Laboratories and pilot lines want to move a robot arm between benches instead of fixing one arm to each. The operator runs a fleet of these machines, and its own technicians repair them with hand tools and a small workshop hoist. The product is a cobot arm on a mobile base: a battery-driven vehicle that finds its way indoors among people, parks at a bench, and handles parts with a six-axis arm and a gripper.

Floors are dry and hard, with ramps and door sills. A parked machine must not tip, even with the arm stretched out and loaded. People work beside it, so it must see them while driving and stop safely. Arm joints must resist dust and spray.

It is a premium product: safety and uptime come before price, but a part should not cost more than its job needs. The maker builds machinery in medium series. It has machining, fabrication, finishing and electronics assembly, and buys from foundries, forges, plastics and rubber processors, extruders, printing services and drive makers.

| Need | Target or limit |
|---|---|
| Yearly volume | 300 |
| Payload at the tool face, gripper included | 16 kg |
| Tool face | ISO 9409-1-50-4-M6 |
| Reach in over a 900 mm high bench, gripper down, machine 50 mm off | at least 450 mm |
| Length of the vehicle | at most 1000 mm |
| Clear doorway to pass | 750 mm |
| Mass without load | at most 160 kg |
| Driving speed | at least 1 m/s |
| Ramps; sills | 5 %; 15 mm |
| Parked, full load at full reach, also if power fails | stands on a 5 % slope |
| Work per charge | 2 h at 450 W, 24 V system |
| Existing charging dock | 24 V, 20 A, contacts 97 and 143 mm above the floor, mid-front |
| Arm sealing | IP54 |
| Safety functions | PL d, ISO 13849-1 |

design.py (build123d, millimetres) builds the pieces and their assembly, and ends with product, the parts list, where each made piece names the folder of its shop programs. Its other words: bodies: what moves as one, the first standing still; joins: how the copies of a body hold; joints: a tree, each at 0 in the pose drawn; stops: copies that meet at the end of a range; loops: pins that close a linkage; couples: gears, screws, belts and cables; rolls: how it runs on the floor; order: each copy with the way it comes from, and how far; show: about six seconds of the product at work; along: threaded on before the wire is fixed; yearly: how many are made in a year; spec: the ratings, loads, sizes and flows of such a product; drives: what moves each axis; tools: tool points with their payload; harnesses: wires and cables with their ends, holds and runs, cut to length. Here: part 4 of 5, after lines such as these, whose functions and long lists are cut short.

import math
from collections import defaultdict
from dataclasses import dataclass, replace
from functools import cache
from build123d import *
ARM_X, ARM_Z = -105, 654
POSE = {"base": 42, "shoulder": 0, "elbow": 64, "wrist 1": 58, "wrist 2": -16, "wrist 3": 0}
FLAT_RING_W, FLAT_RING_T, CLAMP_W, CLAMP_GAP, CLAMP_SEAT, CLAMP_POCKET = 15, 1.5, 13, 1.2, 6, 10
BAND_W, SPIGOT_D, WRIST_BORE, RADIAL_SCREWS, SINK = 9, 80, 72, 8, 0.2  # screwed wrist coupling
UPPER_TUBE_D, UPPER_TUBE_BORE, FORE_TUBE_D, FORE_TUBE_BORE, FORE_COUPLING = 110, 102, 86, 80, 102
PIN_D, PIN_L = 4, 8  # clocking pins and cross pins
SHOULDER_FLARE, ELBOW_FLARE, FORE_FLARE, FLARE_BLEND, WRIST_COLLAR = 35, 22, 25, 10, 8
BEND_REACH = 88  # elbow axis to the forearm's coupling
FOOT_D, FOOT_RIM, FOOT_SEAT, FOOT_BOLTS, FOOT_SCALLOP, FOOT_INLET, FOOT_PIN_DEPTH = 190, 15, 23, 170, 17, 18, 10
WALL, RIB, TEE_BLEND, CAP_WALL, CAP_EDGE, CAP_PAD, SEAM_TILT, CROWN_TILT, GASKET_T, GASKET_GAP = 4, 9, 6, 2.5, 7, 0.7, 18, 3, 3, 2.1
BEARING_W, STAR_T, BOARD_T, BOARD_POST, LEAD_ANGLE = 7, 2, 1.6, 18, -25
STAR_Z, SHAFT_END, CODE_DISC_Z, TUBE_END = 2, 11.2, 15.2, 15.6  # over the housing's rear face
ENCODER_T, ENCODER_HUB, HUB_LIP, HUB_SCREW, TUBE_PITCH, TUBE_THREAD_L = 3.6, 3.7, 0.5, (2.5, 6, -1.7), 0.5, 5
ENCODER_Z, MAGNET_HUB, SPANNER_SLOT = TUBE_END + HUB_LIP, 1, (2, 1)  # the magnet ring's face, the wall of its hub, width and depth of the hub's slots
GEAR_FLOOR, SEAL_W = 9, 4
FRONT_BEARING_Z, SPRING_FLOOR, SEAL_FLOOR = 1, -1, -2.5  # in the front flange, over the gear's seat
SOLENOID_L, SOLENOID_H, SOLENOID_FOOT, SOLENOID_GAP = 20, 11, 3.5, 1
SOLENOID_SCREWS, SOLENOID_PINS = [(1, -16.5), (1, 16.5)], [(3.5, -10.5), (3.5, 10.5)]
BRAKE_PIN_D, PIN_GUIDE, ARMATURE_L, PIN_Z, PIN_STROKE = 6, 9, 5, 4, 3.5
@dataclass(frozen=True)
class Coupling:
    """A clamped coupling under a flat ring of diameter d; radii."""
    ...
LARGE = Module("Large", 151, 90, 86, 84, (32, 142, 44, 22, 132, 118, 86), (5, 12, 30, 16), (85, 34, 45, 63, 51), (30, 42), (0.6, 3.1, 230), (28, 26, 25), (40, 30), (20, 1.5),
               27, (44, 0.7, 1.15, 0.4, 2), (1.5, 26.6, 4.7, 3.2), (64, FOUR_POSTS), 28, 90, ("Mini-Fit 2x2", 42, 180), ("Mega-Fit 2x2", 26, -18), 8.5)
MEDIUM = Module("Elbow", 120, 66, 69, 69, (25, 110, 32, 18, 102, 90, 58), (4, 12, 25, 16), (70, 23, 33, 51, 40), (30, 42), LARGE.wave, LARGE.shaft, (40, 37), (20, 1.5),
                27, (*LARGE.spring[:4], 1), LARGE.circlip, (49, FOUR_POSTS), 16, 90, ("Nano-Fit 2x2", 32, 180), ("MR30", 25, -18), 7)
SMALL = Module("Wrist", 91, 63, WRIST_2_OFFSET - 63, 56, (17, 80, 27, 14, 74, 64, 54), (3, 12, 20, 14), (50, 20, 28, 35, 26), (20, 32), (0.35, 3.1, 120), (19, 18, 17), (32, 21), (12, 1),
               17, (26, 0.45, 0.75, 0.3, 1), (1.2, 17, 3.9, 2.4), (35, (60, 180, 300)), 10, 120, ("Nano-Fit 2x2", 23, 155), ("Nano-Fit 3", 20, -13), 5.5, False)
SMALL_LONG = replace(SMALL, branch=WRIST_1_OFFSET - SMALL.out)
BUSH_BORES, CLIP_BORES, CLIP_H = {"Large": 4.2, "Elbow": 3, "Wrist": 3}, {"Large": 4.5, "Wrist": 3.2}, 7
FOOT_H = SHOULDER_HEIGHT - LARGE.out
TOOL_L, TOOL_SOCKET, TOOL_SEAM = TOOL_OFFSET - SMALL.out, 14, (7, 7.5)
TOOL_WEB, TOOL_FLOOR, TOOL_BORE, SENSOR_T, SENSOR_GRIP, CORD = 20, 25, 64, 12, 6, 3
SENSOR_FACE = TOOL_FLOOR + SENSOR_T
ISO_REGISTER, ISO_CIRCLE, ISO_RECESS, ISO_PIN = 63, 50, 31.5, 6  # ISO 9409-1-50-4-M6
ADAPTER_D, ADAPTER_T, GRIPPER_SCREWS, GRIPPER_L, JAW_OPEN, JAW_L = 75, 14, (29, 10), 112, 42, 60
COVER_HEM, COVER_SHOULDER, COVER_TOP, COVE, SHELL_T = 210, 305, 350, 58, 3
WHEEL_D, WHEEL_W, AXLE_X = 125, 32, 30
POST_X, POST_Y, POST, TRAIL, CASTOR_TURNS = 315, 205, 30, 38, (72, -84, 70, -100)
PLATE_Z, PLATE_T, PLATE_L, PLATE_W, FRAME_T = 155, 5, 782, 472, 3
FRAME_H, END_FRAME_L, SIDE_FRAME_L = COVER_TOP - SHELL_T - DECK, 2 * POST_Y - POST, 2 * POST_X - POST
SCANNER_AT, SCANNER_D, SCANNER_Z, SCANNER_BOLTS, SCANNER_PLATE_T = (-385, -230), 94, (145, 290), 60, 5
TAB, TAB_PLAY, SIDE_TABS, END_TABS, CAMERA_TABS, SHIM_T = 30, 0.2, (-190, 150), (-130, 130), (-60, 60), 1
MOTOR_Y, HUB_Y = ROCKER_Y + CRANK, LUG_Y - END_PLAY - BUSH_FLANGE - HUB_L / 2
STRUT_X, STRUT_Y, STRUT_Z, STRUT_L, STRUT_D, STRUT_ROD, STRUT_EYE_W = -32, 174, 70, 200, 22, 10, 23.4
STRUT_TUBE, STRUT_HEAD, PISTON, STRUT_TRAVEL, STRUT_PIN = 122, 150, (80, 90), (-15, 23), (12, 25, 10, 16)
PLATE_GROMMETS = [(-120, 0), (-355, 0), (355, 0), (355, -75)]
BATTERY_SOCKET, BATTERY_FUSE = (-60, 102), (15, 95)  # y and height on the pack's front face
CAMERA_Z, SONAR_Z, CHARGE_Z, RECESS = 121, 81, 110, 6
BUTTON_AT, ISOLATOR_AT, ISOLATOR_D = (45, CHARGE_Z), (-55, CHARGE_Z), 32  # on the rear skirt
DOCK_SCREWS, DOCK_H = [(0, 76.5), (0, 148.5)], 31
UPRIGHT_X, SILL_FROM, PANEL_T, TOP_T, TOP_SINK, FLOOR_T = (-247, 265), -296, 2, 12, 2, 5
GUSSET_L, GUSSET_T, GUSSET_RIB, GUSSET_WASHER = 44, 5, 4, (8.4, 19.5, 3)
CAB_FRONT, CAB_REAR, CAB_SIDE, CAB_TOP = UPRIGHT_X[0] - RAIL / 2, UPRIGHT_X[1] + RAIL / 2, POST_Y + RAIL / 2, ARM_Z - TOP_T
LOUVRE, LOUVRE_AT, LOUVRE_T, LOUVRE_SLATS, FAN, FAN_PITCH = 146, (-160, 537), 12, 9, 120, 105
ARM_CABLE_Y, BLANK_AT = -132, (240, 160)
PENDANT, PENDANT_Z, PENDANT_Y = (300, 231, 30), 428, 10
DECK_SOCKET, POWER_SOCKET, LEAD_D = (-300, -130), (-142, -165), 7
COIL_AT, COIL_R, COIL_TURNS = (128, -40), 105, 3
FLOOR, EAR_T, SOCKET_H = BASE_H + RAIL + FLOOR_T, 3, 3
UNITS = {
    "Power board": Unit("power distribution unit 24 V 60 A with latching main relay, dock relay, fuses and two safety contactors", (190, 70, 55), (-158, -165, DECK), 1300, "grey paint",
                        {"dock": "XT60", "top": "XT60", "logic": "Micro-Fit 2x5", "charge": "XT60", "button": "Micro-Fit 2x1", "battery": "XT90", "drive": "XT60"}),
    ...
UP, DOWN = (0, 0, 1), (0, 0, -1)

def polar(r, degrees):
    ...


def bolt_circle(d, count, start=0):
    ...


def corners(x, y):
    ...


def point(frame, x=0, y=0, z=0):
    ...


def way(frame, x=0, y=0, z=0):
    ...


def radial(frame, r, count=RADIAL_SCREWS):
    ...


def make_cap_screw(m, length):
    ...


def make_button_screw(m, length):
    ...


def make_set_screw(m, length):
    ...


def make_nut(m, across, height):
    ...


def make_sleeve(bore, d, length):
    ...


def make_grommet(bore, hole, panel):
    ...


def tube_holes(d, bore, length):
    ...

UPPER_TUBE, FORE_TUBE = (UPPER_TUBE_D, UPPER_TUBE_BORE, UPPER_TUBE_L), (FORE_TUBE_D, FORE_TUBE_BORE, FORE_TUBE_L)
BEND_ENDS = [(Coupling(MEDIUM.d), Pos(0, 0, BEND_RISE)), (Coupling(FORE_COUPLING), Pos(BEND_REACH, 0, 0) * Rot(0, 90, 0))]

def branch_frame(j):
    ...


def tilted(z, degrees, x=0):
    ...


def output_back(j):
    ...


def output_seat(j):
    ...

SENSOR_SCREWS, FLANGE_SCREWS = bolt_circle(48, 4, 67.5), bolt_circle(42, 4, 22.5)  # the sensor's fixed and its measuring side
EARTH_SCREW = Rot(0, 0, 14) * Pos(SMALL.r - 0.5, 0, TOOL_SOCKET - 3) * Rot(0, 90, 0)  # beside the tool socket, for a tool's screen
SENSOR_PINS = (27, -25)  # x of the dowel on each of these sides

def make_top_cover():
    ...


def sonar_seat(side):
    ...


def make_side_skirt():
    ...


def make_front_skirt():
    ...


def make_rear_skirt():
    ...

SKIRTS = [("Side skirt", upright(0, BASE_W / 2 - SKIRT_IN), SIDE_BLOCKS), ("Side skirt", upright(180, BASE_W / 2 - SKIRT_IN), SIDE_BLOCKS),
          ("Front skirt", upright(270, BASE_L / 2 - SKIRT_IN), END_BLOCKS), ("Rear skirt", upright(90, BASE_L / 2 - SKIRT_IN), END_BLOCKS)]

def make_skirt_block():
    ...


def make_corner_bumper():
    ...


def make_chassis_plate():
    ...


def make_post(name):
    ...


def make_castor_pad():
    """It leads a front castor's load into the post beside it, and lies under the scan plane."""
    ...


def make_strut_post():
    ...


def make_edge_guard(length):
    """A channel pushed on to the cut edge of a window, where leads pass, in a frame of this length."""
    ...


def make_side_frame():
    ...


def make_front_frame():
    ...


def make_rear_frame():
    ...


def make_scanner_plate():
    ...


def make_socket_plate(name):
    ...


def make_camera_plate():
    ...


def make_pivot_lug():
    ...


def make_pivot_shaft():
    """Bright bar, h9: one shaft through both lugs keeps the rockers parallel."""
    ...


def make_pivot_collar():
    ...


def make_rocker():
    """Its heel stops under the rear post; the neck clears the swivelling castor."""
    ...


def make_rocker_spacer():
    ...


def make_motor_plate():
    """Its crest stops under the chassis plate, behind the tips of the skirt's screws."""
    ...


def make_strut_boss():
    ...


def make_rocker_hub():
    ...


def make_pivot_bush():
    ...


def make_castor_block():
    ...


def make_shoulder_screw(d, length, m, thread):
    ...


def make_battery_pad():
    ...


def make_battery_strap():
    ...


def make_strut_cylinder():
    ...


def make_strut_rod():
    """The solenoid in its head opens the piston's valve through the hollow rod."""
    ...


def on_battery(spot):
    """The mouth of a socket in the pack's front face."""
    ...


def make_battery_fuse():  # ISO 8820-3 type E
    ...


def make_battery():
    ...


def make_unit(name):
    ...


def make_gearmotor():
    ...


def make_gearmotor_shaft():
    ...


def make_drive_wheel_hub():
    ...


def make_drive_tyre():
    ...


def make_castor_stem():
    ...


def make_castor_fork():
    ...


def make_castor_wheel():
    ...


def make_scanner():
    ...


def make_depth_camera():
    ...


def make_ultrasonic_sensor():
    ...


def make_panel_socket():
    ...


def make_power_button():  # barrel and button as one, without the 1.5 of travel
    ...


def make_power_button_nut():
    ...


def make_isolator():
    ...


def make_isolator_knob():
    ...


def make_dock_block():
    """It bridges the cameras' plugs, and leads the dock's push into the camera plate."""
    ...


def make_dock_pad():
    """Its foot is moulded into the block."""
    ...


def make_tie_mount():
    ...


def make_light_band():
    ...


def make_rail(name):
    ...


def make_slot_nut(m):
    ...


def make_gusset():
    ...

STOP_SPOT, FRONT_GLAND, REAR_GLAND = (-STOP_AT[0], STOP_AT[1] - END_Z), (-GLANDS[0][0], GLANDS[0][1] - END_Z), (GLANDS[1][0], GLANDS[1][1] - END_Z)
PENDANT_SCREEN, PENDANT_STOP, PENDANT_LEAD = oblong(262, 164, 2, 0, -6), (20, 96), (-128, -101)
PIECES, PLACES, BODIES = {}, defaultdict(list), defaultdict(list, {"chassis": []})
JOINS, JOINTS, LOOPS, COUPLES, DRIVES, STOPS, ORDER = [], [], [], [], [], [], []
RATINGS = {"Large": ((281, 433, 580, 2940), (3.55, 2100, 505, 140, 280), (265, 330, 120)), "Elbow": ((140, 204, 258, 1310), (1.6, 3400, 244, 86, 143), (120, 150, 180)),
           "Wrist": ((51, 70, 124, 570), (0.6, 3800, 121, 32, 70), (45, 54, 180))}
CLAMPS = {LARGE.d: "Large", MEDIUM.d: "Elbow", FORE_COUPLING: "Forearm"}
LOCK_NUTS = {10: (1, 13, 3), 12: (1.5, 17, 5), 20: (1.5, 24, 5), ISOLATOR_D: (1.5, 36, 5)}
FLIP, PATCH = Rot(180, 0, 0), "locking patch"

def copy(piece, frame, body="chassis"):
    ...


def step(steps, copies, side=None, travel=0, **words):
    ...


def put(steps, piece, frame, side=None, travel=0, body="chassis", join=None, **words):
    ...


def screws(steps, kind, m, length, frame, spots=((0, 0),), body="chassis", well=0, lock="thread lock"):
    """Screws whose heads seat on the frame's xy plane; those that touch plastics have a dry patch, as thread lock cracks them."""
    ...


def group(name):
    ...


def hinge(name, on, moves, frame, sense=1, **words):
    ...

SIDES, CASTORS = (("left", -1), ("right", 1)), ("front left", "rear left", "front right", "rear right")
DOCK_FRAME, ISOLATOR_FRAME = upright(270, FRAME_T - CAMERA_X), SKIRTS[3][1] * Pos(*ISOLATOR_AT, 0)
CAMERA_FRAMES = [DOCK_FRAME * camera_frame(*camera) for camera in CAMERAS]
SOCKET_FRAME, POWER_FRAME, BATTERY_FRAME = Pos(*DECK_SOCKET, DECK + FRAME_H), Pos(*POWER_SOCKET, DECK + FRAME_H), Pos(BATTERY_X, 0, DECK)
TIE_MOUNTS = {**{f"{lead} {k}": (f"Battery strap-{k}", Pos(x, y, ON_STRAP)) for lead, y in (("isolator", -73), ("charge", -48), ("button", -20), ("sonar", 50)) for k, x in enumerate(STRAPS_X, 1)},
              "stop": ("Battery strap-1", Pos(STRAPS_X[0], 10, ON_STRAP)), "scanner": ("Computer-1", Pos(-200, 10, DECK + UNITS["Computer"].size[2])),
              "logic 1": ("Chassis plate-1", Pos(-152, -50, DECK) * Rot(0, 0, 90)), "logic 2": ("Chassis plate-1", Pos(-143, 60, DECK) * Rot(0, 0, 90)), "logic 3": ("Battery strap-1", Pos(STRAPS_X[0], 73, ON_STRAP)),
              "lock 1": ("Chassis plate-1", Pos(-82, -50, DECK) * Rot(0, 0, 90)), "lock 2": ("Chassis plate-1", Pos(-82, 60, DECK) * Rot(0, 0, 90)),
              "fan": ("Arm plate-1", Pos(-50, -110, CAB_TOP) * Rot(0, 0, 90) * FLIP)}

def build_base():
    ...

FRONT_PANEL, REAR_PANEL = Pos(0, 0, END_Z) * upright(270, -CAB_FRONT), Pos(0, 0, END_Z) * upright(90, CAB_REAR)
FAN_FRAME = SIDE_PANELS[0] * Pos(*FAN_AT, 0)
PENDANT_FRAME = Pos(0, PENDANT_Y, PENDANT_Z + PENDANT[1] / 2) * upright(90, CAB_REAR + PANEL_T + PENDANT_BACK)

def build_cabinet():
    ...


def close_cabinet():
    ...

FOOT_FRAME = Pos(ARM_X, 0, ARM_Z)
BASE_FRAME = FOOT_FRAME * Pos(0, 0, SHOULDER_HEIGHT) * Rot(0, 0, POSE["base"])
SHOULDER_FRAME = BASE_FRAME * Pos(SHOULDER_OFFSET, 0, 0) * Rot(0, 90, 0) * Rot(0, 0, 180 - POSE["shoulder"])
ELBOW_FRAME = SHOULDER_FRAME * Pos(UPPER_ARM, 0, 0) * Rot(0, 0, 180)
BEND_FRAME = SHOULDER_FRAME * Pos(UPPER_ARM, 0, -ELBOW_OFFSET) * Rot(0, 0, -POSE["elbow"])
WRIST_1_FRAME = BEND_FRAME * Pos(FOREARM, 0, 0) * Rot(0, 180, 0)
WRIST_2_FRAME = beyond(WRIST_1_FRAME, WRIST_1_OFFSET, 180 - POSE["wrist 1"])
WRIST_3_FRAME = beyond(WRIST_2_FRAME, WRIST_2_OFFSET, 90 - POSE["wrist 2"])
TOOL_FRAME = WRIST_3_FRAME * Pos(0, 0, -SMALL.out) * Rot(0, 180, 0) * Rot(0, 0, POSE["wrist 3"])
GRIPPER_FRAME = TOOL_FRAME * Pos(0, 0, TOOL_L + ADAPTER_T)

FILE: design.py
# Each axis: its module and frame, the links that carry housing and output, and the coupling face that clocks the output.
AXES = {"base": (LARGE, BASE_FRAME, "shoulder link", "chassis", FOOT_FRAME * Pos(0, 0, FOOT_H)),
        "shoulder": (LARGE, SHOULDER_FRAME, "upper arm", "shoulder link", BASE_FRAME * branch_frame(LARGE)),
        "elbow": (MEDIUM, ELBOW_FRAME, "upper arm", "forearm", BEND_FRAME * BEND_ENDS[0][1]),
        "wrist 1": (SMALL, WRIST_1_FRAME, "forearm", "wrist 1 link", WRIST_2_FRAME * branch_frame(SMALL_LONG)),
        "wrist 2": (SMALL_LONG, WRIST_2_FRAME, "wrist 1 link", "wrist 2 link", WRIST_3_FRAME * branch_frame(SMALL)),
        "wrist 3": (SMALL, WRIST_3_FRAME, "wrist 2 link", "tool", TOOL_FRAME * FLIP)}
FITTED = defaultdict(dict)


def pin_and_seal(steps, d, face, holder, body):
    put(steps, f"{CLAMPS[d]} foam seal", face * Pos(0, 0, -FLAT_RING_W / 2), body=body, in_place="opened")
    put(steps, "Clocking pin", face * Pos(0, Coupling(d).pin, -4), way(face, z=1), 12, body, (holder, "press"))


def build_module(axis):
    """A joint module, built aside: the motor with its slip clutch, then the output end, then the cap end."""
    j, frame, own, other, coupling = AXES[axis]
    aside, bench, nest, steps, rotor, fitted = group(f"{axis} output"), group(f"{axis} shaft"), group(f"{axis} front"), group(axis), f"{axis} rotor", FITTED[axis]
    size, shared = j.size, "Large" if j.clamped else "Wrist"
    front, back, output = way(frame, z=-1), way(frame, z=1), coupling * Pos(0, 0, j.out)
    at = lambda z: frame * Pos(0, 0, z)
    bearing = lambda z: step(steps, [copy(f"{shared} bearing inner", at(z), rotor), copy(f"{shared} bearing outer", at(z), own)], front, 120)
    m, count, length, output_length = j.screw

    housing = put(steps, "Long wrist housing" if j is SMALL_LONG else f"{size} housing", frame, body=own)
    if j.clamped:
        pin_and_seal(steps, j.d, frame * branch_frame(j), housing, own)
    fitted["saddle"] = put(steps, f"{shared} wire clip", frame * j.saddle, way(frame, 1), j.branch - j.sleeve + 15, own, (housing, "press"))
    windings = [copy(f"{size} end winding", place, own) for place in (at(j.stack) * FLIP, at(j.stack + j.motor[1]))]
    stator, *_ = step(steps, [copy(f"{size} stator", frame, own), *windings], front, 120)  # its leads go ahead of it, straight through the rear wall
    rear_inner, _ = bearing(j.wall)
    shaft = put(bench, f"{size} rotor shaft", frame, body=rotor, join=(rear_inner, "press"))
    magnets = put(bench, f"{size} rotor", frame, front, 120, rotor, (shaft, "glue"))  # cured and balanced on the bench
    step(steps, [f"@{axis} shaft"], front, 130)  # on a mandrel through its bore and the rear bearing, which keeps the magnets off the stator
    put(steps, f"{shared} friction ring", at(j.rear), back, 70, rotor, (shaft, "press"))  # the shaft's nose stands on the mandrel's shoulder until the circlip is in
    star = put(steps, f"{shared} brake star", at(j.rear + STAR_Z) * Rot(0, 0, j.brake_at), back, 70, f"{axis} star")
    springs = [put(steps, f"{shared} disc spring", at(j.rear + STAR_Z + STAR_T + k * j.spring[1]), back, 70, rotor) for k in range(j.spring[4])]
    put(steps, f"{shared} circlip", at(j.clip), body=rotor, in_place="opened")
    front_inner, _ = bearing(j.seat + FRONT_BEARING_Z)
    flange = put(nest, f"{size} front flange", frame, body=own, join=(housing, "press"))
    put(nest, f"{shared} wave spring", at(j.seat + SPRING_FLOOR), back, 20, own)  # it clings to the bore
    step(steps, [f"@{axis} front"], front, 80)
    put(steps, f"{shared} shaft seal", at(j.seat + SEAL_FLOOR - SEAL_W), front, 60, own, (flange, "press"))  # by its rubber's oversize
    gear = [put(steps, f"{size} wave generator", frame, front, 60, rotor)]
    gear += step(steps, [copy(f"{size} gear flexspline", frame, own), copy(f"{size} gear output", output, other)], front, 60)
    screws(steps, "Cap", m, length, at(j.seat - j.gear[3]) * FLIP, bolt_circle(j.gear[4], count, 180 / count), own)
    put(steps, f"{size} wear ring", frame, front, 15, own, (housing, "press"))
    fitted["output"] = put(aside, f"{size} output flange", output, body=other)
    put(aside, f"{shared} inner seal", output * Pos(0, 0, j.face + GEAR_FLOOR - 1) * FLIP, back, 15, other, (fitted["output"], "press"))  # it shuts the grease in toward the cable way
    put(aside, "Clocking pin", output * Pos(j.pilot[1], 0, j.face - PIN_L / 2), back, 20, other, (fitted["output"], "press"))
    step(steps, [f"@{axis} output"], front, 25)
    screws(steps, "Cap", m, output_length, output * Pos(0, 0, output_seat(j)) * FLIP, j.output_spots, other)
    put(steps, f"{size} cable tube", output, back, 180, other, (fitted["output"], "glue"))  # a gauge centres it in the shaft while it cures
    pin = frame * j.solenoid * Pos(0, 0, PIN_Z) * Rot(0, 90, 0)
    for spot in SOLENOID_PINS:
        put(steps, "Clocking pin", frame * j.solenoid * Pos(*spot, -PIN_L / 2), back, 70, own, (housing, "press"))
    brake = step(steps, [copy("Brake solenoid", frame * j.solenoid, own), copy("Brake pin", pin, f"{axis} brake pin")], back, 70)
    screws(steps, "Cap", 3, 8, frame * j.solenoid * Pos(0, 0, SOLENOID_FOOT), SOLENOID_SCREWS, own)
    put(steps, f"{shared} motor encoder ring", at(j.rear + SHAFT_END), back, 70, rotor)
    screws(steps, "Set", *HUB_SCREW[:2], frame * Pos(-j.shaft_end - HUB_SCREW[1], 0, j.rear + SHAFT_END + HUB_SCREW[2]) * Rot(0, -90, 0), body=rotor)  # reached over the low side of the cap's seam
    put(steps, f"{shared} output encoder ring", at(j.rear + ENCODER_Z), back, 70, other)
    step(steps, [copy(f"Standoff M3x{BOARD_POST}", frame * Pos(x, y, j.rear), own) for x, y in j.spots], back, 70)
    board = put(steps, f"{size} drive board", at(j.board), back, 60, own)
    fitted["bush"] = put(steps, f"{size} wire bush", at(j.board), back, 60, own)
    step(steps, [copy(f"Standoff M3x{j.cap_post}", frame * Pos(x, y, j.board + BOARD_T), own) for x, y in j.spots], back, 60)
    JOINS.extend([[stator, housing, "glue"], [front_inner, shaft, "press"], [gear[0], shaft, "press"]])
    fitted.update(housing=housing, board=board, winding=windings[1], solenoid=brake[0])

    housing_turns = axis in ("base", "shoulder")
    limit = 165 if axis == "elbow" else 360  # the elbow's module also turns 360 each way, but the forearm meets the arm first
    hinge(axis, *((other, own) if housing_turns else (own, other)), at(j.seat - j.gear[3] / 2), 1 if housing_turns else -1, range=[-limit - POSE[axis], limit - POSE[axis]])
    hinge(rotor, own, rotor, at(j.stack), -1)
    hinge(f"{axis} slip clutch", rotor, f"{axis} star", at(j.rear + STAR_Z + STAR_T / 2), holds_by=[springs[0], star])
    JOINTS.append({"name": f"{axis} brake", "type": "slide", "on": own, "moves": f"{axis} brake pin", "at": point(pin), "axis": way(pin, z=-1), "range": [0, PIN_STROKE], "holds_by": brake})  # the coil holds it in, its spring out
    COUPLES.append({"follows": rotor, "drive": axis, "ratio": 101, "between": gear[:2] if housing_turns else gear[::2], "unit": True})  # the circular spline is the output
    rated, peak, speed = RATINGS[size][2]
    DRIVES.append({"joint": axis, "by": [stator, magnets], "rated": rated, "peak": peak, "speed": speed, "brake": True})


def clamp(d, frame, body, lower, upper, arrives, side):
    """Mates and clamps a coupling; the frame's z points from the piece with the pilot bore to the one with the spigot."""
    c, size = Coupling(d), CLAMPS[d]
    step(ORDER, [arrives], side, 40)
    for half, turn in (("tapped half", 180), ("half", 0)):
        place = frame * Rot(0, 0, turn)
        name = put(ORDER, f"{size} clamp {half}", place, way(place, y=1), d / 2 + 10, body)
        JOINS.extend([[name, lower, "clamp"], [name, upper, "clamp"]])
    screws(ORDER, "Cap", 5, 16, frame * Pos(0, CLAMP_SEAT, 0) * Rot(-90, 0, 0), [(-c.screw, 0), (c.screw, 0)], body)  # tightened to 4 N m
    put(ORDER, f"{size} flat ring", frame, body=body, in_place="opened")


def screw_ring(frame, body):
    for at, inward in radial(frame, SMALL.r - FLAT_RING_T - SINK):
        screws(ORDER, "Countersunk", 3, 10, Plane(at, z_dir=-Vector(inward)).location, body=body)
    put(ORDER, "Screw band", frame, body=body, in_place="wound")
    put(ORDER, "Wrist flat ring", frame, body=body, in_place="opened")


def build_tube(name, sizes, frame, body, flare, far, ends):
    steps, start = group(name.lower()), frame * Pos(0, 0, flare)
    tube = put(steps, name, start, body=body)
    fitted = [put(steps, piece, place, way(place, z=-1), 35, body, (tube, "glue")) for piece, place in zip(ends, (frame, far))]
    for at, inward in tube_holes(*sizes)[0].mouths:
        place = start * Plane(at, z_dir=inward).location * Pos(0, 0, 0.1)
        put(steps, "Cross pin", place, way(place, z=-1), 15, body, (tube, "press"))
    return fitted

def build_arm():
    for axis in AXES:
        build_module(axis)
    foot = put(ORDER, "Foot", FOOT_FRAME, UP, 20)
    screws(ORDER, "Cap", 8, 35, FOOT_FRAME * Pos(0, 0, FOOT_SEAT), bolt_circle(FOOT_BOLTS, 4, 45))
    pin_and_seal(ORDER, LARGE.d, AXES["base"][4], foot, "chassis")
    put(ORDER, "Cable elbow", FOOT_FRAME * Pos(0, 7 - FOOT_D / 2, FOOT_INLET) * Rot(90, 0, 0), (0, -1, 0), 20)
    for axis, lower in (("base", foot), ("shoulder", FITTED["base"]["housing"])):
        _, _, _, body, face = AXES[axis]
        clamp(LARGE.d, face, body, lower, FITTED[axis]["output"], f"@{axis}", way(face, z=1))

    near, far = SHOULDER_FRAME * branch_frame(LARGE), ELBOW_FRAME * branch_frame(MEDIUM)
    ends = build_tube("Upper arm tube", UPPER_TUBE, near, "upper arm", SHOULDER_FLARE, far, ("Shoulder tube end", "Elbow tube end"))
    clamp(LARGE.d, near, "upper arm", FITTED["shoulder"]["housing"], ends[0], "@upper arm tube", way(near, z=1))
    clamp(MEDIUM.d, far, "upper arm", FITTED["elbow"]["housing"], ends[1], "@elbow", way(near, z=1))
    steps, face = group("bend"), AXES["elbow"][4]
    bend = put(steps, "Elbow bend", BEND_FRAME, body="forearm")
    for c, end in BEND_ENDS:
        pin_and_seal(steps, c.d, BEND_FRAME * end, bend, "forearm")
    clamp(MEDIUM.d, face, "forearm", bend, FITTED["elbow"]["output"], "@bend", way(face, z=-1))
    near, far = BEND_FRAME * BEND_ENDS[1][1], WRIST_1_FRAME * branch_frame(SMALL)
    ends = build_tube("Forearm tube", FORE_TUBE, near, "forearm", FORE_FLARE, far, ("Forearm tube end", "Wrist tube end"))
    clamp(FORE_COUPLING, near, "forearm", bend, ends[0], "@forearm tube", way(near, z=1))

    for axis, body in (("wrist 1", "forearm"), ("wrist 2", "wrist 1 link"), ("wrist 3", "wrist 2 link")):
        j, frame, *_ = AXES[axis]
        step(ORDER, [f"@{axis}"], way(frame, -1), 30)
        screw_ring(frame * branch_frame(j), body)
    steps, outward = group("tool flange"), way(TOOL_FRAME, z=1)
    inward, at = way(TOOL_FRAME, z=-1), lambda z: TOOL_FRAME * Pos(0, 0, z)
    flange = put(steps, "Tool flange", TOOL_FRAME, body="tool")
    put(steps, "Clocking pin", at(SENSOR_FACE - PIN_L / 2) * Pos(SENSOR_PINS[1], 0), inward, 12, "tool", (flange, "press"))
    put(steps, "Tool seal", at(SENSOR_FACE + (CORD + 1) / 2), inward, 15, "tool")
    put(steps, "Force sensor", at(TOOL_FLOOR), inward, 15, "tool")
    screws(steps, "Cap", 5, 12, at(SENSOR_FACE - SENSOR_GRIP) * FLIP, [(x, -y) for x, y in FLANGE_SCREWS], "tool", SENSOR_T - SENSOR_GRIP)
    housing = put(steps, "Tool housing", TOOL_FRAME, inward, 35, "tool")
    put(steps, "Clocking pin", at(TOOL_FLOOR - PIN_L / 2) * Pos(SENSOR_PINS[0], 0), inward, 35, "tool", (housing, "press"))
    screws(steps, "Cap", 5, 12, at(TOOL_WEB) * FLIP, [(x, -y) for x, y in SENSOR_SCREWS], "tool", TOOL_WEB + 5)
    put(steps, "Tool socket", TOOL_FRAME * Pos(SMALL.r - 0.5, 0, TOOL_SOCKET) * Rot(0, 90, 0), way(TOOL_FRAME, 1), 15, "tool")
    screws(steps, "Cap", 3, 8, TOOL_FRAME * EARTH_SCREW, body="tool")
    step(ORDER, ["@tool flange"], outward, 30)
    screw_ring(TOOL_FRAME, "tool")

    for j, frame, body, *_ in AXES.values():
        put(ORDER, f"{j.size} gasket", frame * tilted(j.seam, SEAM_TILT).location, way(frame, z=1), 70, body)
        put(ORDER, f"{j.size} cap", frame, way(frame, z=1), 70, body)
        screws(ORDER, "Button", 3, 8, frame * Pos(0, 0, j.boss + CAP_WALL), j.spots, body, 20, PATCH)


def build_gripper():
    outward = way(TOOL_FRAME, z=1)
    steps = group("adapter")
    adapter = put(steps, "Gripper adapter", TOOL_FRAME * Pos(0, 0, TOOL_L), body="tool")
    put(steps, "Tool dowel", TOOL_FRAME * Pos(ISO_CIRCLE / 2, 0, TOOL_L - 5), way(TOOL_FRAME, z=-1), 15, "tool", (adapter, "press"))
    step(ORDER, ["@adapter"], outward, 20)
    screws(ORDER, "Cap", 6, 16, GRIPPER_FRAME * Pos(0, 0, -7), bolt_circle(ISO_CIRCLE, 4, 45), "tool")
    body = copy("Gripper body", GRIPPER_FRAME, "tool")
    jaws = []
    for name, turn in (("jaw", 0), ("second jaw", 180)):
        frame = GRIPPER_FRAME * Rot(0, 0, turn) * Pos(0, JAW_OPEN, GRIPPER_L)
        jaws.append(copy("Gripper jaw", frame, name))
        JOINTS.append({"name": name, "type": "slide", "on": "tool", "moves": name, "at": point(frame, 0, 12, -9), "axis": way(frame, y=-1), "range": [0, JAW_OPEN]})
    step(ORDER, [body, *jaws], outward, 20)
    screws(ORDER, "Cap", 4, 12, GRIPPER_FRAME * Pos(0, 0, 6), corners(*GRIPPER_SCREWS), "tool", lock=PATCH)
    COUPLES.append({"follows": "second jaw", "drive": "jaw", "ratio": 1, "between": jaws[::-1], "unit": True})
    DRIVES.append({"joint": "jaw", "by": [body, jaws[0]], "rated": 470, "peak": 470, "speed": 75, "brake": True})  # 235 N on each jaw; the worm is the brake


build_base()
build_cabinet()
build_arm()
build_gripper()
close_cabinet()

# 24 V battery, 40 A, with a 50 A fuse and a plug on the pack -> isolator -> power board (main relay worked by the power button, fuses, two contactors), which feeds:
#   drive, 25 A, through the contactors -> motor controller -> phases, encoder and brake of each wheel motor
#   logic, 5 A -> computer (cameras by USB), router, sensor hub (four ultrasonic sensors, light band), safety controller (two scanners, two wheel encoders, two strut locks)
#   top, 25 A, never at once with the drive -> power socket -> converter -> 48 V, 12 A -> arm controller (fan, pendant, stop button)
# It is charged with 20 A at the rear socket, or at the front pads, which the dock relay keeps dead until they meet a charger.
# 48 V arm bus with an RS-485 pair: arm controller's contactors and 10 A time-lag fuse -> base, shoulder and elbow boards -> 7 A time-lag fuse in a holder on the
#   elbow board -> three wrist boards -> force sensor -> 24 V, 1 A -> gripper.
#   Lifting 16 kg at 1 m/s takes 6.5 A, the windings' losses 2 A, and brake coils, boards and tool 1 A; where the wrists lift alone, 6.2 A pass the elbow.
#   Each drive board switches its motor's three phases and its brake solenoid, and reads the motor's code disc and the output's magnet ring from its underside.
#   A second processor with a reader of its own watches the first, and cuts the gate supply and the brake coil if they disagree.
# The deck lead carries the stop loop, the interlocks and the network from the base's router to the arm controller.
# Both stop buttons have two pulsed channels, each with its own pair. They, or a scanner trip, ramp arm and wheels down under power, and then open the contactors;
#   all brakes and both struts close without power.
# The safety controller reads each wheel's own safety encoder, and switches the scanners' fields by speed and direction. It frees the arm only at a standstill
#   with the struts locked, and struts and wheels only while the arm is stowed.
HARNESSES = []
BUS_AMPS = {"base": 9.5, "shoulder": 9.5, "elbow": 7.6, "wrist 1": 6.2, "wrist 2": 5.5, "wrist 3": 5, "tool": 0.6}  # the most that flows toward each
CONTACT_AMPS = {"Mini-Fit": 11, "Nano-Fit": 8}  # the bus has the high-current and the gold-plated contacts of these families
PHASES = {"Large": (14, 14.5, 18), "Elbow": (16, 10, 12.5), "Wrist": (20, 4.2, 5)}  # gauge; amps at the continuous and at the peak torque, on plugs for 20, 15 and 6 A
FREE_LENGTHS = {
    "battery lead": [64, 105, 185, 270, 330], "dock lead": [415], "drive supply": [175], "charging lead": [350, 270, 280], "power button": [350, 270, 265],
    "left motor": [500], "left encoder and brake": [560], "left safety encoder": [550], "left strut lock": [155, 115, 230],
    "right motor": [570], "right encoder and brake": [650], "right safety encoder": [515], "right strut lock": [110],
    "drive control": [430], "front scanner": [310, 420], "rear scanner": [295], "camera 1": [330], "camera 2": [370],
    "front ultrasound": [180, 180, 395], "rear ultrasound": [180, 180, 265, 270, 205], "light band": [150], "router link": [225], "safety link": [470], "hub link": [200],
    "logic supply": [185, 115, 245, 225, 155, 185, 155], "deck supply": [145], "deck link": [185], "stop loop": [360, 265], "deck lead": [275, 57, 260, 325],
    "converter supply": [295], "arm controller supply": [280], "fan lead": [155, 260], "stop button": [140], "pendant cable": [3450, 290], "gripper lead": [130],
    "arm supply": [430, 307, 85], "shoulder bus": [40, 197, 80], "upper arm bus": [40, 430, 40], "forearm bus": [60, 502, 36], "wrist 2 bus": [24, 152, 36], "wrist 3 bus": [24, 142, 36],
    "tool bus": [24, 137], "tool socket": [85], **{f"{axis} brake": [17] for axis in AXES}, **{f"{axis} motor": [60 if j is LARGE else 55] for axis, (j, *_) in AXES.items()},
}


def plug(on, by, frame, **words):
    """An end that leaves along the frame's z, with its pins along x."""
    return {"on": on, "by": by, "at": point(frame), "out": way(frame, z=1), "row": way(frame, 1), **words}


def facing(at, out, row):
    return Plane(at, row, out).location


def socket(unit, name, **words):
    u = UNITS[unit]
    return plug(f"{unit}-1", u.sockets[name], Pos(*u.at) * Pos(u.socket_x(name), 0, u.size[2] + SOCKET_H) * Rot(0, 0, 90), keyed="label", **words)


def header(axis, name, **words):
    return {"board": FITTED[axis]["board"], "ref": f"J{list(AXES[axis][0].headers).index(name) + 1}", **words}


def harness(name, after, ends, runs, cover=None, holds=None, **words):
    """runs: ends, holds and points in turn; each stretch takes the next of the harness's free lengths. cover: for all runs, or by run."""
    lengths = iter(FREE_LENGTHS.get(name, ()))
    ties = {tie: {"tie": f"Tie mount-{k}", "at": point(frame, z=8.5), "along": way(frame, 1)} for k, (tie, (_, frame)) in enumerate(TIE_MOUNTS.items(), 1) if any(tie in run for run in runs)}
    runs = [[item for stop in run[:-1] for item in ([stop, next(lengths, 0)] if isinstance(stop, str) else [list(stop)])] + run[-1:] for run in runs]
    covers = cover if isinstance(cover, dict) else dict.fromkeys(range(len(runs)), cover)
    runs = [{"via": run, "cover": covers[k]} if covers.get(k) else run for k, run in enumerate(runs)]
    HARNESSES.append({"name": name, "after": after, "ends": ends, "holds": ties | (holds or {}), "runs": runs, **words})


def wired(name, after, a, b, route, cores, **words):
    """Single wires, pin to like pin. cores: net, size and colour, amps."""
    harness(name, after, {"a": a, "b": b}, [["a", *route, "b"]], wires=[[net, f"a.{k}", f"b.{k}", wire, amps] for k, (net, wire, amps) in enumerate(cores, 1)], **words)


COLOURS = ("brown", "blue", "white", "green", "yellow", "grey", "pink", "red", "black", "violet", "orange", "white-green")


def cabled(name, after, a, b, route, kind, d, nets="", amps=0.5, **words):
    """One jacketed cable; the nets of its first two cores are the supply."""
    cores = [[net, str(k), str(k), colour, amps if net in nets.split()[:2] else 0.05] for k, (net, colour) in enumerate(zip(nets.split(), COLOURS), 1)]
    harness(name, after, {"a": a, "b": b}, [["a", *route, "b"]], cables=[{"kind": kind, "d": d, "from": "a", "to": "b", **({"cores": cores} if cores else {"amps": amps})}], **words)


def supply(gauge, amps, net="+24V", kind="silicone"):
    return [(net, f"AWG{gauge} {kind} red", amps), ("GND", f"AWG{gauge} {kind} black", amps)]


def bus(toward, net="+48V"):
    """The power pair is fine-stranded and thin-walled, to bear a whole turn of twist each way."""
    gauge, pair = (16, 22) if toward in ("base", "shoulder", "elbow") else (20, 26)
    return supply(gauge, BUS_AMPS[toward], net, "PTFE flex") + [("A", f"AWG{pair} silicone white", 0.05), ("B", f"AWG{pair} silicone blue", 0.05)]


def bus_header(axis, name):
    family = AXES[axis][0].headers[name][0].split()[0]
    return header(axis, name, **({"amps": CONTACT_AMPS[family]} if family in CONTACT_AMPS else {}))


def down_the_tube(axis):
    """From the centre plug over an arch into the wire bush, and along the axis, where the wires twist."""
    j, frame, *_ = AXES[axis]
    _, r, angle = j.centre_plug
    return [point(frame, *polar(r / 4, angle), j.board + 4 + r / 4), f"{axis} bush", point(frame, z=j.seat), point(frame, z=output_back(j))]


def out_of_the_branch(axis):
    j, frame, *_ = AXES[axis]
    return [point(frame, j.sleeve + 4, 0, j.board + 2), f"{axis} saddle", point(frame, j.sleeve + 13, 0, 3), point(frame, j.branch - 4)]


def arm_bus(name, after, a, b, route, cores, holds=None):
    """A link of the bus, held beside each plug."""
    holds = dict(holds or {})
    for axis, (j, frame, *_) in AXES.items():
        if f"{axis} bush" in route:
            holds[f"{axis} bush"] = {"by": FITTED[axis]["bush"], "at": point(frame, z=j.board + BOARD_T / 2), "along": way(frame, z=1)}
        if f"{axis} saddle" in route:
            holds[f"{axis} saddle"] = {"by": FITTED[axis]["saddle"], "at": point(frame * j.saddle, z=CLIP_H), "along": way(frame, z=1)}
    wired(name, after, a, b, route, cores, cover="twisted", holds=holds)


TOOL_PINS = ("A", "B", "IN_1", "IN_0", "+24V", "OUT_1", "OUT_0", "GND")  # the M8 tool socket's pins 1 to 8, as grippers for this flange expect them


def wire_arm():
    for axis, (j, frame, *_) in AXES.items():
        fitted, leads, (gauge, amps, _) = FITTED[axis], frame * j.leads, PHASES[j.size]
        ends = {"a": plug(fitted["winding"], "lead", leads * facing((0, 0, j.winding + j.motor[2]), UP, (0, 1, 0)), pitch=round(j.lead_hole / 3.6, 1)), "b": header(axis, "motor", fitted_in_place=True)}
        route = [point(leads, z=j.rear - 1), point(leads, 4, 0, j.rear + 6), point(leads, 17, 2, j.rear + 11), point(leads, 17, 3, j.board + 2)]
        harness(f"{axis} motor", f"@{axis}", ends, [["a", *route, "b"]],
                wires=[[phase, f"a.{k}", f"b.{k + (j is LARGE)}", f"AWG{gauge} PTFE {colour}", amps] for k, (phase, colour) in enumerate(zip("UVW", ("red", "white", "black")), 1)])
        coil = frame * j.solenoid * Pos(SOLENOID_L - 2, 0, SOLENOID_H)
        wired(f"{axis} brake", f"@{axis}", plug(fitted["solenoid"], "lead", coil * Rot(0, 0, 90), pitch=2), header(axis, "brake"), [point(coil, 2, 0, 7)],
              [("+48V", "AWG28 PTFE red", 0.05), ("BRAKE", "AWG28 PTFE black", 0.05)])

    inlet = FOOT_FRAME * Pos(0, -FOOT_D / 2 - 2, FOOT_INLET)
    arm_bus("arm supply", "@base", socket("Arm controller", "arm", fitted_in_place=True, amps=CONTACT_AMPS["Mini-Fit"]), bus_header("base", "centre"),
            [(62, 70, 580), (-85, -110, 590), (ARM_X, ARM_CABLE_Y, CAB_TOP - 10), (ARM_X, ARM_CABLE_Y, ARM_Z + 5), point(inlet, y=-22), "gland", point(inlet, y=35), point(FOOT_FRAME, 0, -12, 35),
             *down_the_tube("base")[::-1]], bus("base"), {"gland": {"by": "Cable elbow-1", "at": point(inlet), "along": [0, 1, 0]}})
    arm_bus("shoulder bus", "@shoulder", bus_header("base", "branch"), bus_header("shoulder", "centre"), out_of_the_branch("base")[:3] + down_the_tube("shoulder")[::-1], bus("shoulder"))
    arm_bus("upper arm bus", "@elbow", bus_header("shoulder", "branch"), bus_header("elbow", "branch"), out_of_the_branch("shoulder") + out_of_the_branch("elbow")[::-1], bus("elbow"))
    arm_bus("forearm bus", "@wrist 1", bus_header("elbow", "centre"), bus_header("wrist 1", "branch"),
            [*down_the_tube("elbow"), point(BEND_FRAME, 22, 0, 18), point(BEND_FRAME, BEND_REACH), *out_of_the_branch("wrist 1")[::-1]], bus("wrist 1", "FUSED>+48V"))
    for before, axis in (("wrist 1", "wrist 2"), ("wrist 2", "wrist 3")):
        arm_bus(f"{axis} bus", f"@{axis}", bus_header(before, "centre"), bus_header(axis, "branch"), down_the_tube(before) + out_of_the_branch(axis)[-2::-1], bus(axis))
    back = TOOL_FRAME * Pos(0, 0, TOOL_FLOOR - 3)
    arm_bus("tool bus", "@tool flange", bus_header("wrist 3", "centre"), plug("Force sensor-1", "lead", back * facing((0, 0, 0), DOWN, (0, 1, 0)), pitch=1.5),
            down_the_tube("wrist 3"), bus("tool"))
    amps = {net: 1 if net in ("+24V", "GND") else 0.6 if "OUT" in net else 0.05 for net in TOOL_PINS}
    wired("tool socket", "Tool socket-1", plug("Tool socket-1", "lead", TOOL_FRAME * facing((SMALL.r - 9.5, 0, TOOL_SOCKET), (-1, 0, 0), (0, 1, 0)), pitch=0.9),
          plug("Force sensor-1", "JST PH 8", back * facing((-8.5, 0, 0), DOWN, (0, 1, 0)), fitted_in_place=True), [point(TOOL_FRAME, *p) for p in ((22, 5, 12), (0, 17, 9), (-16, 8, 8))],
          [(net, f"AWG26 PTFE {colour}", amps[net]) for net, colour in zip(TOOL_PINS, COLOURS)])
    ends = {"a": plug("Tool socket-1", "M8 8", TOOL_FRAME * facing((SMALL.r + 9.5, 0, TOOL_SOCKET), (1, 0, 0), (0, 1, 0)), exit=way(TOOL_FRAME, z=1)),
            "b": plug("Gripper body-1", "lead", GRIPPER_FRAME * facing((21, 0, 40), (1, 0, 0), (0, 1, 0)))}
    cores = [[net, str(TOOL_PINS.index(net) + 1), str(k), colour, amps[net]] for k, (net, colour) in enumerate(zip(("+24V", "GND", "A", "B"), COLOURS), 1)]
    harness("gripper lead", "Gripper body-1", ends, [["a", point(GRIPPER_FRAME, 60, 0, 30), "b"]], cables=[{"kind": "4x0.25 screened cable", "d": 4.2, "from": "a", "to": "b", "cores": cores}])


def wire_base():
    after, (middle, front, rear, aside) = "Corner bumper-2", [Pos(x, y, PLATE_Z) for x, y in PLATE_GROMMETS]
    rise = lambda grommet, x, y: [point(grommet, x, y, -12), point(grommet, x, y, 25)]
    lead = lambda on, at, out, row=UP, **words: plug(on, "lead", facing(at, out, row), **words)
    ends = {"battery": plug("Battery-1", "XT90", BATTERY_FRAME * on_battery(BATTERY_SOCKET), keyed="the pack has the socket contacts"), "board": socket("Power board", "battery"),
            "isolator": plug("Isolator-1", "ferrule", ISOLATOR_FRAME * Pos(0, 0, -34) * FLIP, pitch=12)}
    harness("battery lead", after, ends, [["battery", (-102, -68, 268), "fork", (-104, -150, 282), "board"],
                                          ["fork", (-98, -135, 305), (-72, -108, 322), (-62, -76, 300), "isolator 1", "isolator 2", (290, -90, 296), (335, -108, 272), (356, -90, 225),
                                           *rise(aside, 0, 0)[::-1], (368, -60, 113), "isolator"]], {1: "braid"}, holds={"fork": {"at": [-106, -100, 278], "along": [0, -1, 0]}},
            wires=[["CELLS", "battery.1", "isolator.1", "AWG10 silicone red", 40], ["+24V", "isolator.2", "board.1", "AWG10 silicone red", 40], ["GND", "battery.2", "board.2", "AWG10 silicone black", 40]])
    wired("dock lead", after, plug("Dock block-1", "lead", DOCK_FRAME * Pos(0, 131, DOCK_H - 10) * FLIP, pitch=5), socket("Power board", "dock", fitted_in_place=True),
          [(-380, 0, 131), *rise(front, -7, -9), (-352, -22, 250), (-320, -34, 262), (-258, -110, 268), (-242, -152, 268)], supply(14, 20))
    wired("drive supply", after, socket("Power board", "drive"), socket("Motor controller", "supply"), [(-70, -155, 262), (-35, -132, 270), (5, -143, 250)], supply(12, 25))
    wired("charging lead", after, plug("Charging socket-1", "lead", SKIRTS[3][1] * Pos(0, CHARGE_Z, -14) * FLIP, pitch=6), socket("Power board", "charge", fitted_in_place=True),
          [(380, -4, 112), *rise(rear, 0, -7), (345, -20, 275), (290, -45, 297), "charge 2", "charge 1", (-105, -58, 315), (-160, -140, 300)], supply(14, 20))
    wired("power button", after, plug("Power button-1", "solder", SKIRTS[3][1] * Pos(*BUTTON_AT, -23) * FLIP, pitch=5), socket("Power board", "button", fitted_in_place=True),
          [(385, 40, 114), (355, 16, 124), *rise(rear, -6, 6), (343, 0, 272), (290, -18, 297), "button 2", "button 1", (-90, -35, 300), (-132, -100, 285), (-131, -152, 268)],
          [("BUTTON", "AWG24 white", 0.02), ("GND", "AWG24 black", 0.02)], cover="sleeve")
    for k, (side, s) in enumerate(SIDES):
        motor, z, y = f"Gearmotor-{k + 1}", WHEEL_D / 2 + 36, -100 - 14 * (1 - k)
        power, sense = socket("Motor controller", side), socket("Motor controller", f"{side} sense")
        wired(f"{side} motor", after, lead(motor, (AXLE_X - 35, s * (MOTOR_Y - 136), z), (-1, 0, 0), (0, 1, 0), pitch=4), power,
              [(-85, s * 25, z), *rise(middle, 7, s * 7), (-95, -55 + 8 * s, 222), (-50, y, 222), (power["at"][0] - 40, y, 235), (power["at"][0] - 8, -140, 250)],
              [(phase, f"AWG14 silicone {colour}", 12) for phase, colour in zip("UVW", ("yellow", "green", "blue"))], cover="braid")
        cabled(f"{side} encoder and brake", after, lead(motor, (AXLE_X - 30, s * (MOTOR_Y - 167), z - 8), (-1, 0, 0)), sense,
               [(-85, s * 10, z - 8), *rise(middle, -7, s * 7), (-112, -55 + 8 * s, 242), (-50, y, 244), (sense["at"][0] - 60, y, 262), (sense["at"][0] - 12, -136, 272)],
               "8x0.14 cable", 5, "BRAKE GND +5V A B HALL_U HALL_V HALL_W")
        speed, lock = socket("Safety controller", f"{side} wheel"), socket("Safety controller", f"{side} lock")
        cabled(f"{side} safety encoder", after, lead(motor, (AXLE_X - 30, s * (MOTOR_Y - 174), z + 8), (-1, 0, 0)), speed,
               [(-85, s * 12, z + 8), *rise(middle, -1, s * 12), (-108, 55 + 8 * s, 228), (-50, 108 + 6 * s, 255), (speed["at"][0] - 55, 116 + 6 * s, 290), (speed["at"][0] - 12, 138, 292)],
               "6x0.14 screened twisted pair cable", 5, "+5V GND SIN_P SIN_N COS_P COS_N", 0.1)
        across = [(-62, -128, 205), (-82, -90, 174), "lock 1", "lock 2", (-72, 100, 180), (-35, 130, 235)] if s < 0 else [(STRUT_X + 8, 140, 245)]
        wired(f"{side} strut lock", after, lead(f"Strut rod-{k + 1}", (STRUT_X, s * (STRUT_Y - STRUT_D / 2), STRUT_Z + STRUT_HEAD + 10), (0, -s, 0), pitch=2), lock,
              [*across, (lock["at"][0] - 14, 140, 272)], supply(22, 0.35, "RELEASE"), cover="sleeve")
    cabled("drive control", after, socket("Safety controller", "drive"), socket("Motor controller", "control"), [(169, 118, 300), (162, 0, 318), (155, -125, 295)], "4x0.25 twisted pair cable", 4.6, "STO_1 STO_2 CAN_H CAN_L", 0.1)
    scanner = (SCANNER_AT[0], SCANNER_AT[1] + SCANNER_D / 2, 265)
    for k, (end, s, route) in enumerate((("front", 1, [(-372, -130, 268), (-328, -105, 272), (-280, -30, 240), "scanner", (-130, 40, 260), (-70, 100, 300), (20, 140, 316), (75, 145, 300)]), ("rear", -1, [(372, 135, 268), (328, 120, 275), (222, 143, 300)]))):
        cabled(f"{end} scanner", after, lead(f"Safety scanner-{k + 1}", (s * scanner[0], s * scanner[1], scanner[2]), (0, s, 0)), socket("Safety controller", end), route,
               "8x0.14 screened cable", 5.4, "+24V GND OSSD_1 OSSD_2 TX_P TX_N RX_P RX_N", 0.4)
    for k, (frame, s) in enumerate(zip(CAMERA_FRAMES, (1, -1))):
        end = socket("Computer", f"camera {k + 1}")
        cabled(f"camera {k + 1}", after, plug(f"Depth camera-{k + 1}", "USB-C", frame * facing((s * 12.5, -8, 12.5), (s, 0, 0), (0, 1, 0))), end,
               [(-392, s * 7, 114), *rise(front, 2, s * 5), (-345, s * 10, 255), (end["at"][0] - 14, 35, 285 + 8 * k)], "USB cable", 3.5)
    for k, (end, grommet, s, route) in enumerate((("front", front, -1, [(-350, 90, 255), (-328, 120, 258), (-210, 155, 250)]), ("rear", rear, 1, [(345, 25, 270), (290, 45, 295), "sonar 2", "sonar 1", (-70, 75, 285), (-98, 150, 250)]))):
        ends = {f"s{n}": plug(f"Ultrasonic sensor-{2 * k + n + 1}", "JST PH 3", SKIRTS[2 + k][1] * sonar_seat(side) * Pos(0, 0, -10) * FLIP, keyed="label") for n, side in enumerate((-1, 1))}
        runs = [[name, (s * 410, 0.88 * e["at"][1], 86), (s * 392, 0.9 * e["at"][1], 98), (s * 368, 0.8 * e["at"][1], 100), (s * 364, 0.15 * e["at"][1], 100), "fork"] for name, e in ends.items()]
        harness(f"{end} ultrasound", after, ends | {"hub": socket("Sensor hub", end, fitted_in_place=True)}, runs + [["fork", point(grommet, s * 9, 0, 25), *route, "hub"]], "sleeve",
                holds={"fork": {"at": point(grommet, s * 9, 0, -15), "along": list(UP)}},
                wires=[[net, f"s{n}.{pin}", f"hub.{3 * n + pin}", f"AWG26 {colour}", 0.05] for n in (0, 1) for pin, (net, colour) in enumerate(zip(("+24V", "GND", f"ECHO_{n + 1}"), COLOURS), 1)])
    wired("light band", after, lead("Light band-1", (-220, POST_Y + POST / 2 + 2.5, COVER_HEM + 12), (0, 1, 0), (1, 0, 0), pitch=2), socket("Sensor hub", "light"), [(-220, 236, 236), (-220, 222, 250), (-220, 175, 240)],
          supply(24, 0.8) + [("DATA", "AWG24 silicone green", 0.02), ("CLOCK", "AWG24 silicone yellow", 0.02)])
    cabled("router link", after, socket("Computer", "router"), socket("Router", "data"), [(-248, 30, 288), (-265, -50, 280)], "Cat6", 5, amps=0.1)
    cabled("safety link", after, socket("Computer", "safety"), socket("Safety controller", "data"), [(-160, 70, 305), (-50, 118, 330), (60, 150, 334), (130, 146, 318)], "Cat6", 5, amps=0.1)
    cabled("hub link", after, socket("Computer", "hub"), socket("Sensor hub", "data"), [(-212, 82, 278), (-168, 150, 265)], "USB cable", 3.5, amps=0.1)

    loads = {"Router": 0.3, "Computer": 1.5, "Sensor hub": 1, "Safety controller": 2.2}
    wires = [[net, f"power.{2 * k + pin}", f"{unit}.{pin}", wire, amps] for k, unit in enumerate(loads) for pin, (net, wire, amps) in enumerate(supply(22, loads[unit]), 1)]
    harness("logic supply", after, {"power": socket("Power board", "logic")} | {unit: socket(unit, "supply") for unit in loads},
            [["power", (-182, -145, 255), (-160, -105, 200), "logic 1", "logic 2", (-140, 105, 215), (-85, 88, 288), "logic 3", (60, 92, 300), (122, 138, 290), "Safety controller"], ["logic 1", (-165, -20, 200), (-198, -55, 230), "Router"],
             ["logic 2", (-152, 100, 215), (-195, 80, 255), "Computer"], ["logic 2", (-142, 110, 205), (-132, 150, 230), "Sensor hub"]], "ties",
            wires=wires + [[f"CONTACTOR_{k}", f"power.{8 + k}", f"Safety controller.{2 + k}", "AWG22 silicone orange", 0.3] for k in (1, 2)])
    wired("deck supply", after, plug("Power socket-1", "lead", POWER_FRAME * Pos(0, 0, -14) * FLIP, pitch=6), socket("Power board", "top", fitted_in_place=True), [(-155, -172, 305), (-202, -170, 280)], supply(12, 25))
    cabled("deck link", after, plug("Deck socket-1", "lead", SOCKET_FRAME * Pos(0, -4, -14) * FLIP), socket("Router", "deck", fitted_in_place=True), [(-290, -118, 285), (-245, -72, 262)], "Cat6", 5, amps=0.1)
    wired("stop loop", after, plug("Deck socket-1", "lead", SOCKET_FRAME * Pos(0, 4, -14) * FLIP, pitch=2), socket("Safety controller", "stop", fitted_in_place=True),
          [(-285, -105, 305), (-120, 10, 315), "stop", (60, 28, 305), (106, 125, 295)], STOP_LOOP + INTERLOCK, cover="yellow sleeve")


STOP_LOOP = [(f"STOP_{channel}_{end}", f"AWG22 {colour}", 0.1) for channel, colour in ((1, "yellow"), (2, "orange")) for end in ("OUT", "BACK")]
INTERLOCK = [(f"{signal}_{channel}", f"AWG22 {colour}", 0.05) for signal, colours in (("SAFEGUARD", ("violet", "grey")), ("STOWED", ("pink", "white"))) for channel, colour in enumerate(colours, 1)]
SIGNAL_CABLE = "12x0.14 screened twisted pair cable"
NETWORK = [(net, f"AWG26 {colour}", 0.05) for net, colour in zip(("TX_P", "TX_N", "RX_P", "RX_N"), COLOURS)]

def wire_cabinet():
    """All is plugged while both sides are open; only the fan's lead follows its panel, from the outlet side."""
    gland = lambda piece, panel, spot: {"by": piece, "at": point(panel, *spot, PANEL_T + 10), "along": [1, 0, 0]}
    wired("converter supply", "Power plug-1", plug("Power socket-1", "push-pull", POWER_FRAME * Pos(0, 0, 46), drawn="Power plug-1", amps=30, mm2=4), socket("Converter", "in"),
          [(-136, -160, 455), (-85, -135, 510), (-5, -99, 512)], supply(12, 25), cover="braid")
    wired("arm controller supply", "Power plug-1", socket("Converter", "out"), socket("Arm controller", "supply"), [(112, -70, 545), (134, 55, 572)], supply(14, 12, "+48V"))
    inside, cores = point(FRONT_PANEL, *FRONT_GLAND, -45), [(net, colour, amps) for (net, _, amps), colour in zip(STOP_LOOP + INTERLOCK + NETWORK, COLOURS)]
    pins = [f"{end}.{pin}" for end, numbers in (("loop", "12345678"), ("network", "1236")) for pin in numbers]
    # The deck lead comes with its two inner plugs; it is threaded outward through the gland, and its deck plug is wired outside.
    harness("deck lead", "Deck plug-1", {"deck": plug("Deck socket-1", "push-pull", SOCKET_FRAME * Pos(0, 0, 46), drawn="Deck plug-1", fitted_in_place=True),
                                         "strip": {"by": "strip", "at": inside, "along": [1, 0, 0]}, "loop": socket("Arm controller", "loop"), "network": socket("Arm controller", "network")},
            [["deck", (-310, -132, 422), (-352, -128, 440), (-368, -100, 458), (-340, -72, 477), "gland", "strip"],
             ["strip", (-175, -40, 530), (-125, 70, 562), "loop"], ["strip", (-150, -55, 510), (-85, 20, 575), (-58, 75, 585), "network"]], {1: "sleeve", 2: "twisted"},
            holds={"gland": gland("Gland M20-1", FRONT_PANEL, FRONT_GLAND)},
            cables=[{"kind": SIGNAL_CABLE, "d": LEAD_D, "from": "deck", "to": "strip", "cores": [[net, str(k), str(k), colour, amps] for k, (net, colour, amps) in enumerate(cores, 1)]}],
            wires=[[net, f"strip.{k}", pins[k - 1], f"AWG26 {colour}", amps] for k, (net, colour, amps) in enumerate(cores, 1)])
    wired("stop button", "Deck plug-1", plug("Stop box-1", "lead", FRONT_PANEL * Pos(*STOP_SPOT, PANEL_T) * FLIP, pitch=2), socket("Arm controller", "button"), [(-200, 75, 580)], STOP_LOOP)
    wired("fan lead", "@fan panel", plug("Fan frame-1", "lead", FAN_FRAME * facing((FAN / 2, 30, -15), (1, 0, 0), (0, 1, 0)), pitch=1.5), socket("Arm controller", "fan"),
          [(-65, -190, 575), "fan", (0, 50, 582)], supply(26, 0.2))
    sleeve = PENDANT_FRAME * Pos(*PENDANT_LEAD, PENDANT[2] + 26)
    coil = [(COIL_AT[0] + x, COIL_AT[1] + y, ARM_Z + 4.5 + (COIL_TURNS * 360 - a) / 80) for a in range(0, COIL_TURNS * 360 + 1, 45) for x, y in [polar(COIL_R - 20 + a / 54, -90 - a)]]
    cabled("pendant cable", "Pendant case-1", plug("Pendant sleeve-1", "lead", sleeve), socket("Arm controller", "pendant", fitted_in_place=True),
           [(400, -118, 448), (444, -110, 510), (415, -108, 610), (330, -112, 685), (220, -125, 690), *coil, (20, -100, 660), (10, 20, 660), (120, 90, 660), (280, 50, 675), (375, 40, 640), (430, 50, 535),
            (410, 55, 440), (360, 44, 416), "gland", (255, 45, 440), (255, 65, 540), (224, 82, 584)],
           SIGNAL_CABLE, LEAD_D, "+24V GND +24V GND " + " ".join(net for net, *_ in STOP_LOOP + NETWORK), 0.5, holds={"gland": gland("Gland M12-1", REAR_PANEL, REAR_GLAND)})


wire_base()
wire_cabinet()
wire_arm()


def copies(piece, name):
    return [place * piece for place in PLACES[name]]


if __name__ == "__main__":
    assembly = Compound(children=[
        *copies(make_chassis_plate(), "Chassis plate"),  # Chassis plate
        *copies(make_pivot_lug(), "Pivot lug"),  # Pivot lug
        *copies(make_post("Front post"), "Front post"),  # Front post
        *copies(make_post("Rear post"), "Rear post"),  # Rear post
        *copies(make_castor_pad(), "Castor pad"),  # Castor pad
        *copies(make_camera_plate(), "Camera plate"),  # Camera plate
        *copies(make_scanner_plate(), "Scanner plate"),  # Scanner plate
        *copies(make_side_frame(), "Side frame"),  # Side frame
        *copies(make_front_frame(), "Front frame"),  # Front frame
        *copies(make_rear_frame(), "Rear frame"),  # Rear frame
        *copies(make_socket_plate("Socket plate"), "Socket plate"),  # Socket plate
        *copies(make_socket_plate("Power socket plate"), "Power socket plate"),  # Power socket plate
        *copies(make_strut_post(), "Strut post"),  # Strut post
        *copies(make_depth_camera(), "Depth camera"),  # Depth camera
        *copies(make_button_screw(3, 6), "Button screw M3x6, thread lock"),  # Button screw M3x6, thread lock
        *copies(make_dock_block(), "Dock block"),  # Dock block
        *copies(make_dock_pad(), "Dock minus pad"),  # Dock minus pad
        *copies(make_dock_pad(), "Dock plus pad"),  # Dock plus pad
        *copies(make_cap_screw(4, 10), "Cap screw M4x10, locking patch"),  # Cap screw M4x10, locking patch
        *copies(make_rocker(), "Rocker"),  # Rocker
        *copies(make_rocker_hub(), "Rocker hub"),  # Rocker hub
        *copies(make_rocker_spacer(), "Rocker spacer"),  # Rocker spacer
        *copies(make_motor_plate(), "Motor plate"),  # Motor plate
        *copies(make_strut_boss(), "Strut boss"),  # Strut boss
        *copies(make_castor_block(), "Castor block"),  # Castor block
        *copies(make_pivot_bush(), "Pivot bush"),  # Pivot bush
        *copies(make_gearmotor(), "Gearmotor"),  # Gearmotor
        *copies(make_gearmotor_shaft(), "Gearmotor shaft"),  # Gearmotor shaft
        *copies(make_cap_screw(6, 25), "Cap screw M6x25, thread lock"),  # Cap screw M6x25, thread lock
        *copies(make_drive_wheel_hub(), "Drive wheel hub"),  # Drive wheel hub
        *copies(make_drive_tyre(), "Drive tyre"),  # Drive tyre
        *copies(make_sleeve(6.4, 30, 1.6), "Wheel washer"),  # Wheel washer
        *copies(make_cap_screw(6, 16), "Cap screw M6x16, thread lock"),  # Cap screw M6x16, thread lock
        *copies(make_pivot_collar(), "Pivot collar"),  # Pivot collar
        *copies(make_pivot_shaft(), "Pivot shaft"),  # Pivot shaft
        *copies(make_strut_cylinder(), "Strut cylinder"),  # Strut cylinder
        *copies(make_strut_rod(), "Strut rod"),  # Strut rod
        *copies(make_shoulder_screw(*STRUT_PIN), "Strut pin"),  # Strut pin
        *copies(make_set_screw(6, 8), "Set screw M6x8, thread lock"),  # Set screw M6x8, thread lock
        *copies(make_set_screw(6, 16), "Set screw M6x16, thread lock"),  # Set screw M6x16, thread lock
        *copies(make_castor_stem(), "Castor stem"),  # Castor stem
        *copies(make_castor_fork(), "Castor fork"),  # Castor fork
        *copies(make_castor_wheel(), "Castor wheel"),  # Castor wheel
        *copies(make_grommet(34, 40, PLATE_T), "Chassis grommet"),  # Chassis grommet
        *copies(make_light_band(), "Light band"),  # Light band
        *copies(make_edge_guard(END_FRAME_L), "Edge guard"),  # Edge guard
        *copies(make_edge_guard(SIDE_FRAME_L), "Long edge guard"),  # Long edge guard
        *copies(make_scanner(), "Safety scanner"),  # Safety scanner
        *copies(make_sleeve(5.3, 12, SHIM_T), "Scanner shim"),  # Scanner shim
        *copies(make_button_screw(5, 12), "Button screw M5x12, thread lock"),  # Button screw M5x12, thread lock
        *copies(make_unit("Power board"), "Power board"),  # Power board
        *copies(make_cap_screw(4, 8), "Cap screw M4x8, locking patch"),  # Cap screw M4x8, locking patch
        *copies(make_unit("Motor controller"), "Motor controller"),  # Motor controller
        *copies(make_unit("Safety controller"), "Safety controller"),  # Safety controller
        *copies(make_unit("Sensor hub"), "Sensor hub"),  # Sensor hub
        *copies(make_unit("Computer"), "Computer"),  # Computer
        *copies(make_unit("Router"), "Router"),  # Router
        *copies(make_battery(), "Battery"),  # Battery
        *copies(make_battery_fuse(), "Battery fuse"),  # Battery fuse
        *copies(make_battery_strap(), "Battery strap"),  # Battery strap
        *copies(make_battery_pad(), "Battery pad"),  # Battery pad
        *copies(make_button_screw(5, 8), "Button screw M5x8, thread lock"),  # Button screw M5x8, thread lock
        *copies(make_tie_mount(), "Tie mount"),  # Tie mount
        *copies(make_panel_socket(), "Deck socket"),  # Deck socket
        *copies(make_panel_socket(), "Power socket"),  # Power socket
        *copies(make_nut(20, *LOCK_NUTS[20][1:]), "Back nut M20"),  # Back nut M20
        *copies(make_side_skirt(), "Side skirt"),  # Side skirt
        *copies(make_skirt_block(), "Skirt block"),  # Skirt block
        *copies(make_cap_screw(5, 16), "Cap screw M5x16, locking patch"),  # Cap screw M5x16, locking patch
        *copies(make_front_skirt(), "Front skirt"),  # Front skirt
        *copies(make_ultrasonic_sensor(), "Ultrasonic sensor"),  # Ultrasonic sensor
        *copies(make_nut(10, *LOCK_NUTS[10][1:]), "Back nut M10"),  # Back nut M10
        *copies(make_rear_skirt(), "Rear skirt"),  # Rear skirt
        *copies(make_panel_socket(), "Charging socket"),  # Charging socket
        *copies(make_power_button(), "Power button"),  # Power button
        *copies(make_power_button_nut(), "Power button nut"),  # Power button nut
        *copies(make_isolator(), "Isolator"),  # Isolator
        *copies(make_isolator_knob(), "Isolator knob"),  # Isolator knob
        *copies(make_nut(ISOLATOR_D, *LOCK_NUTS[ISOLATOR_D][1:]), "Back nut M32"),  # Back nut M32
        *copies(make_corner_bumper(), "Corner bumper"),  # Corner bumper
        *copies(make_top_cover(), "Top cover"),  # Top cover
        *copies(make_rail("Sill rail"), "Sill rail"),  # Sill rail
        *copies(make_slot_nut(5), "Slot nut M5"),  # Slot nut M5
        *copies(make_rail("Cross rail"), "Cross rail"),  # Cross rail
        *copies(make_cap_screw(8, 45), "Cap screw M8x45, thread lock"),  # Cap screw M8x45, thread lock
        *copies(make_rail("Upright rail"), "Upright rail"),  # Upright rail
        *copies(make_rail("Head rail"), "Head rail"),  # Head rail
        *copies(make_slot_nut(8), "Slot nut M8"),  # Slot nut M8
        *copies(make_gusset(), "Gusset"),  # Gusset
        *copies(make_button_screw(8, 20), "Button screw M8x20, thread lock"),  # Button screw M8x20, thread lock
        *copies(make_sleeve(*GUSSET_WASHER), "Gusset washer"),  # Gusset washer
